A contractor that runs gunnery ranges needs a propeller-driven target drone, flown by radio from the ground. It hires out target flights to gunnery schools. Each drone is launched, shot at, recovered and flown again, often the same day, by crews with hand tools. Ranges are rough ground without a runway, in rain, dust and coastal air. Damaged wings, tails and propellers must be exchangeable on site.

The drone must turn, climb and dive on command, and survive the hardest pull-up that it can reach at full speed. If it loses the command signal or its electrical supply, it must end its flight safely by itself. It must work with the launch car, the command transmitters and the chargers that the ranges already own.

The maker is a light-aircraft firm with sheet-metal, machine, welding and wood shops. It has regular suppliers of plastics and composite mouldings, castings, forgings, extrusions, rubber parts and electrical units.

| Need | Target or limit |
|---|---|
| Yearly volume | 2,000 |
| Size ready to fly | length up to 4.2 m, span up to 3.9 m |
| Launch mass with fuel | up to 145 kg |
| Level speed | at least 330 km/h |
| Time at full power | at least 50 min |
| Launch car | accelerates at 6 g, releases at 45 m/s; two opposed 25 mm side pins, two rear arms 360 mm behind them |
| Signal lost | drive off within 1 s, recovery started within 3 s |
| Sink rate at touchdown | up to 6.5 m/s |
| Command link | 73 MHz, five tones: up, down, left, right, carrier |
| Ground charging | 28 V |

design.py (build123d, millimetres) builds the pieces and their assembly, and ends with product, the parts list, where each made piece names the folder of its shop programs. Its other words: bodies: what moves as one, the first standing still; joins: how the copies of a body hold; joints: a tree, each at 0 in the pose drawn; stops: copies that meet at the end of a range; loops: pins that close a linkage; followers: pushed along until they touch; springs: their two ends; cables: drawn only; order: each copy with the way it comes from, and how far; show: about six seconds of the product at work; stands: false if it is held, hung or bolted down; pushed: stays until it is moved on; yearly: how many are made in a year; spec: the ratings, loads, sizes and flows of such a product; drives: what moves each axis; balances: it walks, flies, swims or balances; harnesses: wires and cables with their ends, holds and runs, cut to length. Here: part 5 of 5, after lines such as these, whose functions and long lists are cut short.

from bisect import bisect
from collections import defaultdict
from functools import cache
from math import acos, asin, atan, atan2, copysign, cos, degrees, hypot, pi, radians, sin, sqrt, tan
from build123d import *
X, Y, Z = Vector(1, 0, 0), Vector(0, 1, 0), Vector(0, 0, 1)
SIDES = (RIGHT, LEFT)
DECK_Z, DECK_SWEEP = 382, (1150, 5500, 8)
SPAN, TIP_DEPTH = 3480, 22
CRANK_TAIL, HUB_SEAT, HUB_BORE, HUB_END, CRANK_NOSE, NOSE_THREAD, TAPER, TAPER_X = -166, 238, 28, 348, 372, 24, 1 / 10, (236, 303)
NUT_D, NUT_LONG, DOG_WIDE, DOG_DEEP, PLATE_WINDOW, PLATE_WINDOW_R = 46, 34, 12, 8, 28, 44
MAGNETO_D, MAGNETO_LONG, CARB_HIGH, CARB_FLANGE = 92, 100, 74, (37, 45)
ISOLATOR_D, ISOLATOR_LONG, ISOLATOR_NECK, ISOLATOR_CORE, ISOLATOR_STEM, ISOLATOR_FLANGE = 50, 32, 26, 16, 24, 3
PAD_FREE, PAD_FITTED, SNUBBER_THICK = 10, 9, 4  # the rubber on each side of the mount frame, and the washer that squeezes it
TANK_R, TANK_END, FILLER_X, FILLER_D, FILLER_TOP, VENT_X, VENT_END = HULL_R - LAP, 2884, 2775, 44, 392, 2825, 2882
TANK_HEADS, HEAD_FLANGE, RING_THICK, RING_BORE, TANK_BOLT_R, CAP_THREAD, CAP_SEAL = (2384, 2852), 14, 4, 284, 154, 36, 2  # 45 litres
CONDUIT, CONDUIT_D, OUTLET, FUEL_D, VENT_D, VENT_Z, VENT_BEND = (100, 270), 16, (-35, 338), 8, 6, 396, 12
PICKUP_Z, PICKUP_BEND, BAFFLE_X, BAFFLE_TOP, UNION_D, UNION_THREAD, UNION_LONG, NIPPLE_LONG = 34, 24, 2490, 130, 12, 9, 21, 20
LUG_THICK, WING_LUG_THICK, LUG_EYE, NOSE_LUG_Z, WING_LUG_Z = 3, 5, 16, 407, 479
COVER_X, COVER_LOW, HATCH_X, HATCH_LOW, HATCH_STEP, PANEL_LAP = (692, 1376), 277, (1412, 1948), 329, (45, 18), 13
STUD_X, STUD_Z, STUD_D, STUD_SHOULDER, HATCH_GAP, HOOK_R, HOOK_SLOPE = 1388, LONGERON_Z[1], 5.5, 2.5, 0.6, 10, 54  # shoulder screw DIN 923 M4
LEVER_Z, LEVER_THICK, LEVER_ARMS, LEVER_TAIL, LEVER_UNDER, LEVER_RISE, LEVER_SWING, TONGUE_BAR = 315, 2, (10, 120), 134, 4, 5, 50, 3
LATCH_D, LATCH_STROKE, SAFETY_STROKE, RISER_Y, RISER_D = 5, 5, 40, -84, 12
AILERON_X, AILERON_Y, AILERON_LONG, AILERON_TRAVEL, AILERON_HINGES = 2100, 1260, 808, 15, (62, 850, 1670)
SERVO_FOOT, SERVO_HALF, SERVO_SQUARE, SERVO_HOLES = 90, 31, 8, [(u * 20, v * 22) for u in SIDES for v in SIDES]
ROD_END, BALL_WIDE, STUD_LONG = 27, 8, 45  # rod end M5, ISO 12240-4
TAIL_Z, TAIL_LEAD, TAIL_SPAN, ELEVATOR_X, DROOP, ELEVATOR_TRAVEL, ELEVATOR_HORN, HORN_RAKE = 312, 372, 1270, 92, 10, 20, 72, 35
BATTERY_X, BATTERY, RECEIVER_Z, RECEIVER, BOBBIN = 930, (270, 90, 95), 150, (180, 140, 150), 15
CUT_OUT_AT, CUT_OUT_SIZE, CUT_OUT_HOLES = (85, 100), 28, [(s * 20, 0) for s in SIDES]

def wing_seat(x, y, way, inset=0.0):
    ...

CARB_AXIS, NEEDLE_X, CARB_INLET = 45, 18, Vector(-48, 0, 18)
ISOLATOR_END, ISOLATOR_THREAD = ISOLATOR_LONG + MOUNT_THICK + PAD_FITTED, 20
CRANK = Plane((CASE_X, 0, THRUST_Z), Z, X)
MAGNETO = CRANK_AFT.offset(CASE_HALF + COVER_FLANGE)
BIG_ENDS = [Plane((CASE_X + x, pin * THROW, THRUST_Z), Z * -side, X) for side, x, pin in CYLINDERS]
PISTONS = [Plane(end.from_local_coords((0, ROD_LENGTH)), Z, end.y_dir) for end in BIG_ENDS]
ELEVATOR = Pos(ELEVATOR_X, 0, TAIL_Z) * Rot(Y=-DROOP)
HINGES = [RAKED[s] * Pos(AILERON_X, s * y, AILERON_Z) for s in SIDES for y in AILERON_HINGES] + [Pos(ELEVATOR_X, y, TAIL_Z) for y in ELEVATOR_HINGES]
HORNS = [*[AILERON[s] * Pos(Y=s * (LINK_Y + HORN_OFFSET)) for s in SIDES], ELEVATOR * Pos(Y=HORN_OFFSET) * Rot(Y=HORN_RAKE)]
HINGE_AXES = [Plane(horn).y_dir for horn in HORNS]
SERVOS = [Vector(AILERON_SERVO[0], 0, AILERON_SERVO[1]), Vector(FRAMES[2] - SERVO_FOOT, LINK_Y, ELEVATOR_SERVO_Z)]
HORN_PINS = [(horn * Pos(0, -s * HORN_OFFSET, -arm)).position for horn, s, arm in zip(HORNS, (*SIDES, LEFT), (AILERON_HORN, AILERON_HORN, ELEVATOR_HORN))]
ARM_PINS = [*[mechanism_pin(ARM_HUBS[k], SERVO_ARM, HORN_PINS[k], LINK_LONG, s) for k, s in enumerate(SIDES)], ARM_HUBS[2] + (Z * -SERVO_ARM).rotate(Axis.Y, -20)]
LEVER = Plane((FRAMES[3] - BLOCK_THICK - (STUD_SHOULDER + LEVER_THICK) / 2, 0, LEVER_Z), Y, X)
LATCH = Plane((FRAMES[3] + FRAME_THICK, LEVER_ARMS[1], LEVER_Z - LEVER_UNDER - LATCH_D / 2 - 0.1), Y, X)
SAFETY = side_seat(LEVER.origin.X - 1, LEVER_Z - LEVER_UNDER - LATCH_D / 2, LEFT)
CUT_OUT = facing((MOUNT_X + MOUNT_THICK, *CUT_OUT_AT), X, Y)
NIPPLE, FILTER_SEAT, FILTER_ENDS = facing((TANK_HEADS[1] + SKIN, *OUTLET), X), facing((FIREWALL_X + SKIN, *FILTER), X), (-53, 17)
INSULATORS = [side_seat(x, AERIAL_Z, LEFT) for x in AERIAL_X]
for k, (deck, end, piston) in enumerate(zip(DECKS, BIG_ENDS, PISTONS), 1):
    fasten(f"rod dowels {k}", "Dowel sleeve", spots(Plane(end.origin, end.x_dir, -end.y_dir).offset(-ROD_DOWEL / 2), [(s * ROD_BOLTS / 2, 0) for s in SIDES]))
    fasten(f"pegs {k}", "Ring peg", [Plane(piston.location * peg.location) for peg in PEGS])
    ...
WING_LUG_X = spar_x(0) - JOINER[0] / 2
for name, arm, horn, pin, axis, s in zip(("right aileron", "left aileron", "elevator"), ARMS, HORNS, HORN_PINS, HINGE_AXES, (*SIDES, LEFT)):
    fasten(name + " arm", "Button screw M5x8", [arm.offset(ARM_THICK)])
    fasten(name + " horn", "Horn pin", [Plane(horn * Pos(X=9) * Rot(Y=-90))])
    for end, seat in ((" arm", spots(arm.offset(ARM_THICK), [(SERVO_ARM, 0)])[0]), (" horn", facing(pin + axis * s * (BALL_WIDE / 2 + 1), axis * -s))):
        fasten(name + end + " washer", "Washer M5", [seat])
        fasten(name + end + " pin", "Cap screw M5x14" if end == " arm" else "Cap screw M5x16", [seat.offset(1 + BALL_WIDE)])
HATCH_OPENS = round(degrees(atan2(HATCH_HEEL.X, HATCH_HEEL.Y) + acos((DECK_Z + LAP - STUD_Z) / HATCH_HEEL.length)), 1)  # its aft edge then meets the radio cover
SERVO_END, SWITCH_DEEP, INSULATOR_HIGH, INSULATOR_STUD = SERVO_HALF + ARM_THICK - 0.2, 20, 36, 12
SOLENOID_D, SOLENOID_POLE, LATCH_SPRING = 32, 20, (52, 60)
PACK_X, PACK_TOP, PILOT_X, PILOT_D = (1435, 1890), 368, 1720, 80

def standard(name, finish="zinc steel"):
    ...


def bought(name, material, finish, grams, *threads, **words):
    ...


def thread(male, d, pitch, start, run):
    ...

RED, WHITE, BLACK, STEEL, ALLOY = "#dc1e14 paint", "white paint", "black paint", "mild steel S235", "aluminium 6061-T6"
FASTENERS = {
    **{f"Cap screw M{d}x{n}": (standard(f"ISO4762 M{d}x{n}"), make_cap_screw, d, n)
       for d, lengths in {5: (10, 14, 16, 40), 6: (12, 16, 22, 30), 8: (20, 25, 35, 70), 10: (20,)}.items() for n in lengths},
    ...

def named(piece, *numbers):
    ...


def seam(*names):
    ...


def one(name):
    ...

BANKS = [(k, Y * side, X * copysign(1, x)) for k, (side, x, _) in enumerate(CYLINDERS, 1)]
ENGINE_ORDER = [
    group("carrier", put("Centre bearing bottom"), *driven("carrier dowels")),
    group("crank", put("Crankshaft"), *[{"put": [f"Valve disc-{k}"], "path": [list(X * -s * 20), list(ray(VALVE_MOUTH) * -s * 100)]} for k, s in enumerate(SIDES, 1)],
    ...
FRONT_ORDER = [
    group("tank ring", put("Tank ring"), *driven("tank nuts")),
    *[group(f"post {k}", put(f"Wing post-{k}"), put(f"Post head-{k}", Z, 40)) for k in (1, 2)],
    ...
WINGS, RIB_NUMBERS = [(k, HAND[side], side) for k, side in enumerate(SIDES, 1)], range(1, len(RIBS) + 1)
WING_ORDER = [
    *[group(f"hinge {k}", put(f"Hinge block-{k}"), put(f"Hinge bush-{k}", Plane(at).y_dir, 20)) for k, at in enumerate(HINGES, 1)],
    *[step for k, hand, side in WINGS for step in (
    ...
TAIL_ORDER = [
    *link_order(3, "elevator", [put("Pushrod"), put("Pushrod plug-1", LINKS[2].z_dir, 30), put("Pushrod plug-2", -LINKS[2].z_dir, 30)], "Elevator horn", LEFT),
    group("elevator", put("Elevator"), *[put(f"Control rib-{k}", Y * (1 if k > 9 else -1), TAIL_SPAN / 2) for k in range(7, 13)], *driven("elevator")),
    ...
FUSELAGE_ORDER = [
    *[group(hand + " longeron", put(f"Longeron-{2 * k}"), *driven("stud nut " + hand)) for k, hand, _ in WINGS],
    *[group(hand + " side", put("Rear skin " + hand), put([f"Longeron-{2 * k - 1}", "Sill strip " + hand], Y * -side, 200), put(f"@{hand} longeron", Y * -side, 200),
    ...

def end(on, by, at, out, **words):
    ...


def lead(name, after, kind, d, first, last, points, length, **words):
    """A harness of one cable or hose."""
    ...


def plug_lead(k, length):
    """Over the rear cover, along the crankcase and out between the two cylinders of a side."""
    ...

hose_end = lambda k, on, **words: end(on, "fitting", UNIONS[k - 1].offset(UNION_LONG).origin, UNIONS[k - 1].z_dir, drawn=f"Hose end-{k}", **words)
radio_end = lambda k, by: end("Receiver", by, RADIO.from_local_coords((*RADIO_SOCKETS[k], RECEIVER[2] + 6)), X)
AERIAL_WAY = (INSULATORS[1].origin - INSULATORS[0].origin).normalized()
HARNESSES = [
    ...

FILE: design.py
    lead("Stop lead", "@engine", "2x0.5 screened cable 600 V", 5, end("Ignition relay", "screw", CUT_OUT.from_local_coords((-CUT_OUT_SIZE / 2, 0, 18)), -Y, row=list(Z), pitch=6),
         end("Magneto", "lead", MAGNETO.from_local_coords((0, -31, 15)), -Z, row=list(Y), pitch=6), [], 140, cores=[["MAG", "1", "1", "green", 2], ["ENGINE", "2", "2", "black", 2]]),
    lead("Aerial lead", "@left side", "coax", 3, radio_end(1, "BNC"), end("Insulator-2", "solder", INSULATORS[1].offset(-INSULATOR_STUD).origin, -INSULATORS[1].z_dir),
         [(2180, 20, 225), (2120, 50, 240), (2062, 100, 262)], 280),
    {"name": "Aerial", "ends": {name: end(f"Insulator-{k}", "solder", seat.offset(INSULATOR_HIGH).origin + out * 2.5, out)
                                for k, name, seat, out in zip((1, 2), ("tip", "feed"), INSULATORS, (AERIAL_WAY, -AERIAL_WAY))},
     "runs": [{"via": ["feed", 0, "tip"], "dressed": True}], "wires": [["AERIAL", "feed.1", "tip.1", "AWG18 black", 0.01]]},
    *[plug_lead(k, length) for k, length in enumerate((600, 565, 575, 535), 1)],
    lead("Tank hose", "@firewall", "PU hose 12x8", 12, hose_end(1, "Outlet nipple"), hose_end(2, "Fuel filter"), [], 110),
    lead("Carburettor hose", "@engine", "PU hose 12x8", 12, hose_end(3, "Fuel filter", after="@firewall"), hose_end(4, "Carburettor"), [], 180),
]

# ======== Product

SHEET, BENT, TANK_STEEL, CAST = "aluminium 6061-T4", "aluminium 5052-H32", "steel DC01", "aluminium A356"
# material, finish, pieces
MADE = [(CAST, "aluminium", ["Crankcase", "Nose housing", "Rear cover", "Piston"]), (CAST, BLACK, ["Cylinder"]), ("cast iron", "steel", ["Cylinder liner"]),
        ("alloy steel 42CrMo4", "steel", ["Crankshaft"]), ("spring steel", "steel", ["Valve disc"]), ("case-hardening steel 16MnCr5", "steel", ["Connecting rod", "Rod cap", "Piston pin"]),
        ("steel C45", "zinc steel", ["Propeller hub", "Starter nut"]), ("maple", "teak", ["Propeller"]), ("FR4", "green plastic", ["Relay board"]),
        (STEEL, "zinc steel", ["Hub plate", "Servo arm", "Pushrod plug", "Latch tongue", "Latch lever", "Servo plate"]),
        (STEEL, RED, ["Tank ring", "Conduit", "Outlet pipe", "Outlet nipple", "Launch tube", "Strake", "Vent pipe", "Filler neck", "Post head", "Nose lug", "Pushrod", "Aileron shaft", "Elevator shaft"]),
        ("structural steel S355", RED, ["Wing post"]),
        ("alloy steel 42CrMo4", WHITE, ["Wing lug"]), ("structural steel S355", BLACK, ["Mount frame"]),
        ("aluminium 7075-T6", "aluminium", ["Main spar right", "Main spar left", "Spar joiner"]),
        (TANK_STEEL, RED, ["Tank shell", "Rear tank head", "Front tank head", "Tank baffle", "Launch doubler"]), (TANK_STEEL, "zinc steel", ["Firewall"]),
        (SHEET, RED, ["Forward skin", "Side door", "Cowl", "Chin", "Nose strap", "Rear skin right", "Rear skin left", "Main frame", "Radio cover", "Hatch",
                      "Lower skin right", "Lower skin left", "Aileron", "Elevator", "Tailplane", "Tail tip", "Fin right", "Fin left", "Tail guard"]),
        (SHEET, WHITE, ["Upper skin right", "Upper skin left", "Wing tip right", "Wing tip left", "Splice strap"]),
        (SHEET, "aluminium", ["Fin frame", "Tray frame", "Latch frame", "Nose strip right", "Nose strip left", *[f"Rib {k}" for k in RIB_NUMBERS],
                              "Door stiffener", "Cleat doubler", "Sill strip right", "Sill strip left"]),
        (BENT, "aluminium", ["Equipment tray", "Bay liner", "Junction box"]),
        (ALLOY, RED, ["Keel", "Nose skid", "Launch cleat", "Stern post", "Tail saddle", "Wing knee", "Filler cap", "Elevator horn", "Control rib", "Tail spar", "Fin post"]),
        (ALLOY, "aluminium", ["Centre bearing top", "Centre bearing bottom", "Longeron", "Servo frame", "Rear joiner", "Trailing strip", "Hinge block", "Aileron horn", "Tail block",
                              "Rear spar right", "Rear spar left", "Long stringer", "Short stringer", "Rib cleat", "Latch block", "Hatch beam"])]
PIECES = {name: {"folder": name.lower().replace(" ", "_"), "material": material, "finish": finish} for material, finish, names in MADE for name in names}
PIECES["Crankshaft"]["threads"] = [thread(True, NOSE_THREAD, 1.5, X * CRANK_NOSE, X * (HUB_END - 3 - CRANK_NOSE))]
PIECES["Starter nut"]["threads"] = [thread(False, NOSE_THREAD, 1.5, (0, 0, 0), Z * NUT_LONG)]
PIECES["Filler neck"]["threads"] = [thread(False, CAP_THREAD, 1.5, (0, 0, 0), Z * -15)]
PIECES["Filler cap"]["threads"] = [thread(True, CAP_THREAD, 1.5, (0, 0, 0), Z * -10)]
PIECES["Outlet nipple"]["threads"] = [thread(True, UNION_D, 1, Z * NIPPLE_LONG, Z * -11)]

MAIN_BEARING, MAGNETO_UNIT, CARBURETTOR_UNIT = "ball bearing 6207 C3, 35 x 72 x 17", "flange magneto, four outlets, two sparks a turn", "carburettor with a pulse-driven diaphragm pump, 44 throat, with mixture needle"
SERVOS_BOUGHT = {name: f"self-centring rotary servo actuator 28 V 1.5 A, 6 N m, {speed} deg/s, worm geared, with limit and centring cam switches and a shaft at both ends"
                 for name, speed in (("Servo", 90), ("Slow servo", 30))}
SOLENOID = "tubular push solenoid 28 V 12 W, continuous duty, nose M12, stroke 5, holds 40 N, with return spring 15 N"
BALL_JOINT = "aircraft rod end M5, female, bore 5"
PIECES |= {name: entry for name, (entry, *_) in FASTENERS.items()} | {
    "Main bearing inner": bought(MAIN_BEARING, "bearing steel 100Cr6", "steel", 150),
    "Main bearing outer": bought(MAIN_BEARING, "bearing steel 100Cr6", "steel", 140),
    "Front seal": bought("shaft seal DIN 3760 35 x 72 x 10", "rubber FKM", "black rubber", 40),
    "Rear seal": bought("shaft seal DIN 3760 35 x 62 x 10", "rubber FKM", "black rubber", 30),
    "Big end rollers": bought("half of a split needle roller bearing 30 x 36 x 14", "bearing steel 100Cr6", "steel", 11),
    "Centre rollers": bought("half of a split needle roller cage 40 x 46 x 42", "bearing steel 100Cr6", "steel", 44),
    "Centre race": bought("half of a fracture-split needle bearing outer ring 46 x 56 x 46, 60 HRC, ground", "bearing steel 100Cr6", "steel", 143),
    "Small end bearing": bought("drawn cup needle bearing HK 1816, 18 x 24 x 16", "bearing steel 100Cr6", "steel", 18),
    "Piston ring": bought("piston ring 81 x 2, a split spring ring, notched for a peg", "spring steel", "steel", 12, flexible=True),
    "Spark plug": bought("screened spark plug M14 x 1.25", STEEL, "blackened steel", 75, thread(True, 14, 1.25, (0, 0, 0), Z * -12)),
    "Plug elbow": bought("screened spark plug elbow", "stainless steel 304", "blackened steel", 35),
    "Magneto": bought(MAGNETO_UNIT, "aluminium A380", BLACK, 1900),
    "Magneto rotor": bought(MAGNETO_UNIT, "steel C45", "steel", 250),
    "Carburettor": bought(CARBURETTOR_UNIT, "aluminium A380", BLACK, 900, thread(False, 6, 0.75, (NEEDLE_X, 0, CARB_HIGH), Z * -7), thread(True, UNION_D, 1, CARB_INLET, X * 11)),
    "Mixture needle": bought("mixture needle M6 x 0.75 with friction knob", "brass C360", "blackened steel", 45, thread(True, 6, 0.75, (0, 0, 0), Z * -7)),
    "Isolator": bought(f"fail-safe rubber engine mount, pad {ISOLATOR_D} x {PAD_FREE}, 70 Shore, on a flanged steel core tapped M10 at both ends", "rubber NBR", "black rubber", 150,
                       thread(False, 10, 1.5, (0, 0, 0), Z * ISOLATOR_THREAD), thread(False, 10, 1.5, Z * ISOLATOR_END, Z * -ISOLATOR_THREAD)),
    "Bobbin": bought("rubber bobbin mount 20 x 15, M5 both ends", "rubber NR", "black rubber", 14, thread(False, 5, 0.8, (0, 0, 0), Z * 7), thread(False, 5, 0.8, Z * BOBBIN, Z * -6.5)),
    "Hub key": bought("feather key 8 x 7 x 32, DIN 6885 A", "steel C45", "steel", 13),
    "Nut pin": bought("coiled roll pin 6 x 45", "spring steel", "blackened steel", 6),
    "Hinge bush": bought("bronze plain bearing 12 x 14 x 10", "sintered bronze", "bronze", 3),
    "Link stud": standard(f"ROD M5x{STUD_LONG}"),
    "Rod end": bought(BALL_JOINT, "steel C45", "zinc steel", 12, thread(False, 5, 0.8, Z * -ROD_END, Z * 12)),
    "Rod end ball": bought(BALL_JOINT, "bearing steel 100Cr6", "steel", 4),
    **{name + " case": bought(unit, "aluminium A380", "dark grey paint", 1150, *[thread(False, 5, 0.8, (SERVO_FOOT, *at), X * -11) for at in SERVO_HOLES]) for name, unit in SERVOS_BOUGHT.items()},
    **{name + " shaft": bought(unit, "steel C45", "steel", 70, *[thread(False, 5, 0.8, Y * s * SERVO_END, Y * s * -11) for s in SIDES]) for name, unit in SERVOS_BOUGHT.items()},
    "Solenoid": bought(SOLENOID, STEEL, "zinc steel", 230, thread(True, 12, 1, (0, 0, 0), Z * -9)),
    "Latch bolt": bought(SOLENOID, "stainless steel 420", "steel", 48),
    "Latch spring": bought(SOLENOID, "spring steel", "steel", 1),
    "Safety bush": bought("panel bush M12 x 1, bore 5", "brass C360", "steel", 13, thread(True, 12, 1, (0, 0, 0), Z * -14)),
    "Safety pin": bought("ball detent pin 5 x 35 with knob", "stainless steel 303", "steel", 12),
    "Ignition relay": bought("sealed magneto earthing relay, coil 28 V 25 mA, break contact 600 V 10 A", STEEL, "dark grey paint", 70),
    "Charging socket": bought("two-pole charging socket 28 V 5 A with built-in step-up regulator, 34 V 1.5 A to the cells, sealed, bush M12", "aluminium A380", "aluminium", 80, thread(True, 12, 1, Z * 8, Z * -9)),
    # From 370 km/h the drogue pulls 7.4 kN; after its 4 s the canopy opens with 4.9 kN.
    "Parachute": bought("two-stage recovery parachute in its bag: a 1.8 m ribbon drogue that springs out with 30 N, a 4 s delay, and a canopy of 11.6 m", "fabric", "#5b6040 fabric", 11600),
    "Battery": bought("sealed lead-acid battery 28 V 6 Ah, with its own 8 A fuse", "ABS", "black plastic", 5800),
    "Receiver": bought("five-tone command radio receiver 73 MHz, 28 V 1.2 A", ALLOY, "dark grey paint", 3500),
    "Master switch": bought("toggle master switch 28 V 10 A, bush M12", "bakelite", "steel", 30, thread(True, 12, 1, Z * 8, Z * -9)),
    "Insulator": bought("lead-through aerial insulator, stud M5", "ceramic", "white plastic", 14, thread(True, 5, 0.8, (0, 0, 0), Z * -INSULATOR_STUD)),
    "Fuel filter": bought("bulkhead fuel filter, M12 x 1 at both ends", ALLOY, "aluminium", 70, thread(True, UNION_D, 1, Z * FILTER_ENDS[1], Z * -18), thread(True, UNION_D, 1, Z * FILTER_ENDS[0], Z * 11)),
    "Cap seal": bought("flat fuel cap gasket 36 x 44 x 2, 60 Shore", "rubber NBR", "black rubber", 1.2),
    "Loom clip": bought("cushioned loom clip 8", STEEL, "black rubber", 5),
}

CONTROLS = ("right aileron", "left aileron", "elevator")
arm_parts = lambda k: [f"Servo arm-{k}", f"Rod end ball-{2 * k - 1}", *seam(*[CONTROLS[k - 1] + end for end in (" arm", " arm washer", " arm pin")])]
horn_parts = lambda k: [f"Rod end ball-{2 * k}", *seam(*[CONTROLS[k - 1] + end for end in ("", " shaft", " horn", " horn washer", " horn pin")])]
link_parts = lambda k: [*named("Rod end", 2 * k - 1, 2 * k), *seam("link nuts")[2 * k - 2:2 * k]]

BODIES = {
    "airframe": ["Keel-1"],
    "propeller": [*map(one, ["Crankshaft", "Propeller", "Propeller hub", "Hub plate", "Starter nut", "Hub key", "Nut pin", "Magneto rotor"]),
                  *named("Main bearing inner", 1, 2, 3), *named("Valve disc", 1, 2), *seam("propeller")],
    **{f"rod {k}": [f"Connecting rod-{k}", f"Rod cap-{k}", f"Small end bearing-{k}", *named("Big end rollers", k, k + 4), *seam(f"rod {k}", f"rod dowels {k}")] for k, _, _ in BANKS},
    **{f"piston {k}": [f"Piston-{k}", f"Piston pin-{k}", *named("Piston ring", k, k + 4), *seam(f"pegs {k}", f"inner circlip {k}", f"outer circlip {k}")] for k, _, _ in BANKS},
    **{f"{hand} aileron": [f"Aileron-{k}", f"Aileron shaft-{k}", f"Aileron horn-{k}", *named("Control rib", 3 * k - 2, 3 * k - 1, 3 * k), *horn_parts(k)] for k, hand, _ in WINGS},
    **{f"{hand} aileron link": [f"Link stud-{k}", *link_parts(k)] for k, hand, _ in WINGS},
    "aileron servo": ["Servo shaft-1", *arm_parts(1), *arm_parts(2)],
    "elevator": ["Elevator-1", "Elevator shaft-1", "Elevator horn-1", *named("Control rib", *range(7, 13)), *horn_parts(3)],
    "elevator link": ["Pushrod-1", *named("Pushrod plug", 1, 2), *link_parts(3)],
    "elevator servo": ["Slow servo shaft-1", *arm_parts(3)],
    "latch": ["Latch bolt-1"],
    "latch lever": ["Latch lever-1"],
    "safety pin": ["Safety pin-1"],
    "hatch": ["Hatch-1", "Hatch beam-1", "Latch tongue-1", *seam("tongue")],
}

TANK_WELDS = ["Rear tank head", "Front tank head", "Tank baffle", "Tank ring", "Launch tube", "Filler neck", "Vent pipe", *named("Wing post", 1, 2), *named("Strake", 1, 2), *named("Launch doubler", 1, 2)]
# the piece that each seam's rivets are upset over
RIVETED = {"Forward skin": ["tank shell", "firewall", "mount frame", "long stringers", "short stringers", "door stiffener"], "Chin": ["chin straps"], "Keel": ["keel"],
           "Hatch": ["tongue"], "Splice strap": ["splice"],
           "Equipment tray": ["tray 2", "tray 3"], "Bay liner": ["bay liner 3", "bay liner 4", "clips"], "Elevator": ["elevator", "elevator shaft"],
           "Tailplane": ["tailplane", "tail tips"], "Fin right": ["fin post"]}
for k, hand, side in WINGS:
    RIVETED |= {f"Rear skin {hand}": [f"rear skin {hand}", f"longerons {hand}", f"cleat {hand}", f"sill {hand}"], f"Wing tip {hand}": [f"tip {hand}"],
                f"Main spar {hand}": [f"ribs {hand}"], **{f"Rib {n}-{k}": [f"rib cleat {n} {hand}"] for n in RIB_NUMBERS},
                f"Upper skin {hand}": [f"upper skin {hand}", f"trailing edge {hand}"], f"Lower skin {hand}": [f"lower skin {hand}"], f"Aileron-{k}": [f"{hand} aileron", f"{hand} aileron shaft"]}
# Screws in tapped holes are set with thread locker, and the engine's flanges with jointing compound
JOINS = [
    *[[peg, f"Piston-{k}", "press"] for k, _, _ in BANKS for peg in seam(f"pegs {k}")], *[[nut, "Forward skin", "press"] for nut in seam("door nuts")],
    *[[copy, piece, "stake"] for piece, seams in RIVETED.items() for copy in seam(*seams)],
    *[["Tank shell", name, "weld"] for name in TANK_WELDS],  # TIG, fuel tight
    *[[doubler, "Launch tube", "weld"] for doubler in named("Launch doubler", 1, 2)],
    *[[pipe, head, "weld"] for pipe in ("Conduit", "Outlet pipe") for head in ("Rear tank head", "Front tank head")], ["Outlet nipple", "Front tank head", "weld"],
    *[[f"Post head-{k}", f"Wing post-{k}", "weld"] for k in (1, 2)],
    *[[*seam("stud nut " + hand), f"Longeron-{2 * k}", "press"] for k, hand, _ in WINGS],
    ["Tail guard", "Keel", "weld"], ["Tail guard", "Stern post", "weld"],
    ["Fin right", "Fin left", "weld"],  # spot welds round the rim
    *[[f"{a}-{k}", f"{b}-{k}", "press"] for k, _, _ in BANKS
      for a, b in (("Piston pin", "Piston"), ("Small end bearing", "Connecting rod"), ("Plug elbow", "Spark plug"))],
    *[[f"Main bearing inner-{k}", "Crankshaft", "press"] for k in (1, 2, 3)],
    *[[f"Cylinder-{k}", f"Cylinder liner-{k}", "overmould"] for k, _, _ in BANKS],
    *[[dowel, f"Connecting rod-{k}", "press"] for k, _, _ in BANKS for dowel in seam(f"rod dowels {k}")],
    *[[dowel, "Centre bearing bottom", "press"] for dowel in seam("carrier dowels")],
    *[[name, "Nose housing", "press"] for name in ("Main bearing outer-1", "Main bearing outer-3", "Front seal")],
    *[[name, "Rear cover", "press"] for name in ("Main bearing outer-2", "Rear seal")], ["Nut pin", "Starter nut", "press"],
    *[[f"Hinge bush-{k}", f"Hinge block-{k}", "press"] for k in range(1, len(HINGES) + 1)],
    *[[*seam(name + " horn"), horn, "press"] for name, horn in zip(CONTROLS, ("Aileron horn-1", "Aileron horn-2", "Elevator horn"))],
    *[[plug, "Pushrod", "crimp"] for plug in named("Pushrod plug", 1, 2)],
    *[[nut, "Tank ring", "press"] for nut in seam("tank nuts")], *[[nut, "Equipment tray", "press"] for nut in seam("tray nuts", "standoffs")],
    ["Parachute", "Bay liner", "rests"],
]


def joint(name, kind, at, axis, on="airframe", **words):
    return {"name": name, "type": kind, "on": on, "moves": name, "at": list(at), "axis": list(axis), **words}


LATCH_POINT = lambda z: list(LATCH.offset(z).origin)
RISER = [((PACK_X[1], RISER_Y, PACK_TOP - 25), X), ((HATCH_X[1] - 22, RISER_Y, DECK_Z), Z),
         *[(seat.offset(RISER_D / 2 + 3).origin, seat.x_dir) for seat in (wing_seat(x, y, 1) for x, y in ((2012, -72), (2200, -42), (2310, -24)))],
         (Vector(WING_LUG_X, -(WING_LUG_THICK + RISER_D) / 2, WING_LUG_Z), X)]
SERVO_OF, UNLATCHED = ("aileron servo", "aileron servo", "elevator servo"), {"latch": LATCH_STROKE, "safety pin": SAFETY_STROKE}
product = {
    "name": "Radioplane OQ-19 target drone",
    "yearly": 2000,
    "pieces": PIECES,
    "bodies": BODIES,
    "joins": [[one(a), one(b), how] for a, b, how in JOINS],
    "joints": [
        joint("propeller", "hinge", CRANK.origin, X),
        *[joint(f"rod {k}", "hinge", BIG_ENDS[k - 1].origin, X, "propeller") for k, _, _ in BANKS],
        *[joint(f"piston {k}", "slide", PISTONS[k - 1].origin, out) for k, out, _ in BANKS],
        joint("right aileron", "hinge", HORNS[0].position, HINGE_AXES[0], range=[-AILERON_TRAVEL, AILERON_TRAVEL]),
        joint("left aileron", "hinge", HORNS[1].position, HINGE_AXES[1]),
        joint("elevator", "hinge", ELEVATOR.position, Y, range=[DROOP - ELEVATOR_TRAVEL, DROOP + ELEVATOR_TRAVEL]),
        *[joint(name, "hinge", at, Y) for name, at in zip(SERVO_OF[1:], SERVOS)],
        *[joint(name + " link", kind, at, Y, servo) for name, kind, at, servo in zip(CONTROLS, ("ball", "ball", "hinge"), ARM_PINS, SERVO_OF)],
        joint("latch", "slide", LATCH_POINT(0), X, range=[0, LATCH_STROKE]),
        joint("safety pin", "slide", SAFETY.origin, SAFETY.z_dir, range=[0, SAFETY_STROKE], loose=True),
        joint("latch lever", "hinge", LEVER.origin, -X, range=[-LEVER_RISE, LEVER_SWING], after=UNLATCHED),
        joint("hatch", "hinge", (STUD_X, 0, STUD_Z), -Y, range=[0, HATCH_OPENS], after=UNLATCHED, holds_by="load"),
    ],
    "loops": [*[{"between": [f"rod {k}", f"piston {k}"], "at": list(PISTONS[k - 1].origin), "axis": list(X)} for k, _, _ in BANKS],
              *[{"between": [name + " link", name], "at": list(at), "axis": list(axis), **({"type": "ball"} if "aileron" in name else {})}
                for name, at, axis in zip(CONTROLS, HORN_PINS, HINGE_AXES)]],
    "stops": [{"joint": "hatch", "at": HATCH_OPENS, "between": ["Hatch-1", "Radio cover-1"]}, {"joint": "latch lever", "at": LEVER_SWING, "between": ["Latch lever-1", *seam("lever guide")]},
              *[{"joint": "latch", "at": at, "between": ["Latch bolt-1", "Solenoid-1"]} for at in (0, LATCH_STROKE)]],
    "followers": [{"joint": "latch lever", "between": ["Latch lever-1", "Latch tongue-1"], "pushed": True}],
    "springs": [{"copy": "Latch spring-1", "from": ["airframe", LATCH_POINT(LATCH_SPRING[0])], "to": ["latch", LATCH_POINT(LATCH_SPRING[1])]}],
    "drives": [{"joint": "propeller", "by": ["Crankcase-1", "Crankshaft-1"], "rated": 125, "peak": 135, "speed": 24600},
               {"joint": "right aileron", "by": ["Servo case-1", "Servo shaft-1"], "rated": 12, "peak": 20, "speed": 44, "brake": True},
               {"joint": "elevator", "by": ["Slow servo case-1", "Slow servo shaft-1"], "rated": 14, "peak": 25, "speed": 10.5, "brake": True},
               {"joint": "latch", "by": ["Solenoid-1", "Latch bolt-1"], "rated": 12, "peak": 40, "speed": 200}],
    # The riser is a braided nylon rope that breaks at 36 kN and lies on the wing; its end is shackled in the lug's eye
    "cables": [{"d": RISER_D, "finish": "white fabric", "through": [["airframe", list(Vector(at)), list(way)] for at, way in RISER]}],
    "harnesses": HARNESSES,
    "order": ENGINE_ORDER + FRONT_ORDER + WING_ORDER + TAIL_ORDER + FUSELAGE_ORDER,
    "show": [{"move": {"safety pin": SAFETY_STROKE}, "seconds": 0.3},
             {"move": {"propeller": 720, "right aileron": AILERON_TRAVEL, "elevator": DROOP}, "seconds": 1.3, "steady": True},
             {"move": {"propeller": 1620, "right aileron": -AILERON_TRAVEL, "elevator": DROOP + ELEVATOR_TRAVEL / 2}, "seconds": 1.4, "steady": True},
             {"move": {"propeller": 2160, "right aileron": 0, "elevator": DROOP}, "seconds": 1.4},
             {"move": {"latch": LATCH_STROKE}, "seconds": 0.3}, {"move": {"hatch": 1.2}, "seconds": 1.2, "steady": True}, {"move": {"hatch": HATCH_OPENS}, "seconds": 0.7}],
    "balances": True,  # it flies
    "stands": False,  # it has no undercarriage, and lies in a cradle or hangs by its lugs
    "spec": {"grams": 113000, "size": [3730, SPAN, None], "volts": 28,
             "flows": [{"of": "petrol", "bar": 0.1, "in": [VENT_END - 3, 0, VENT_Z], "out": list(NIPPLE.offset(NIPPLE_LONG - 3).origin), "bore": 3}]},
}
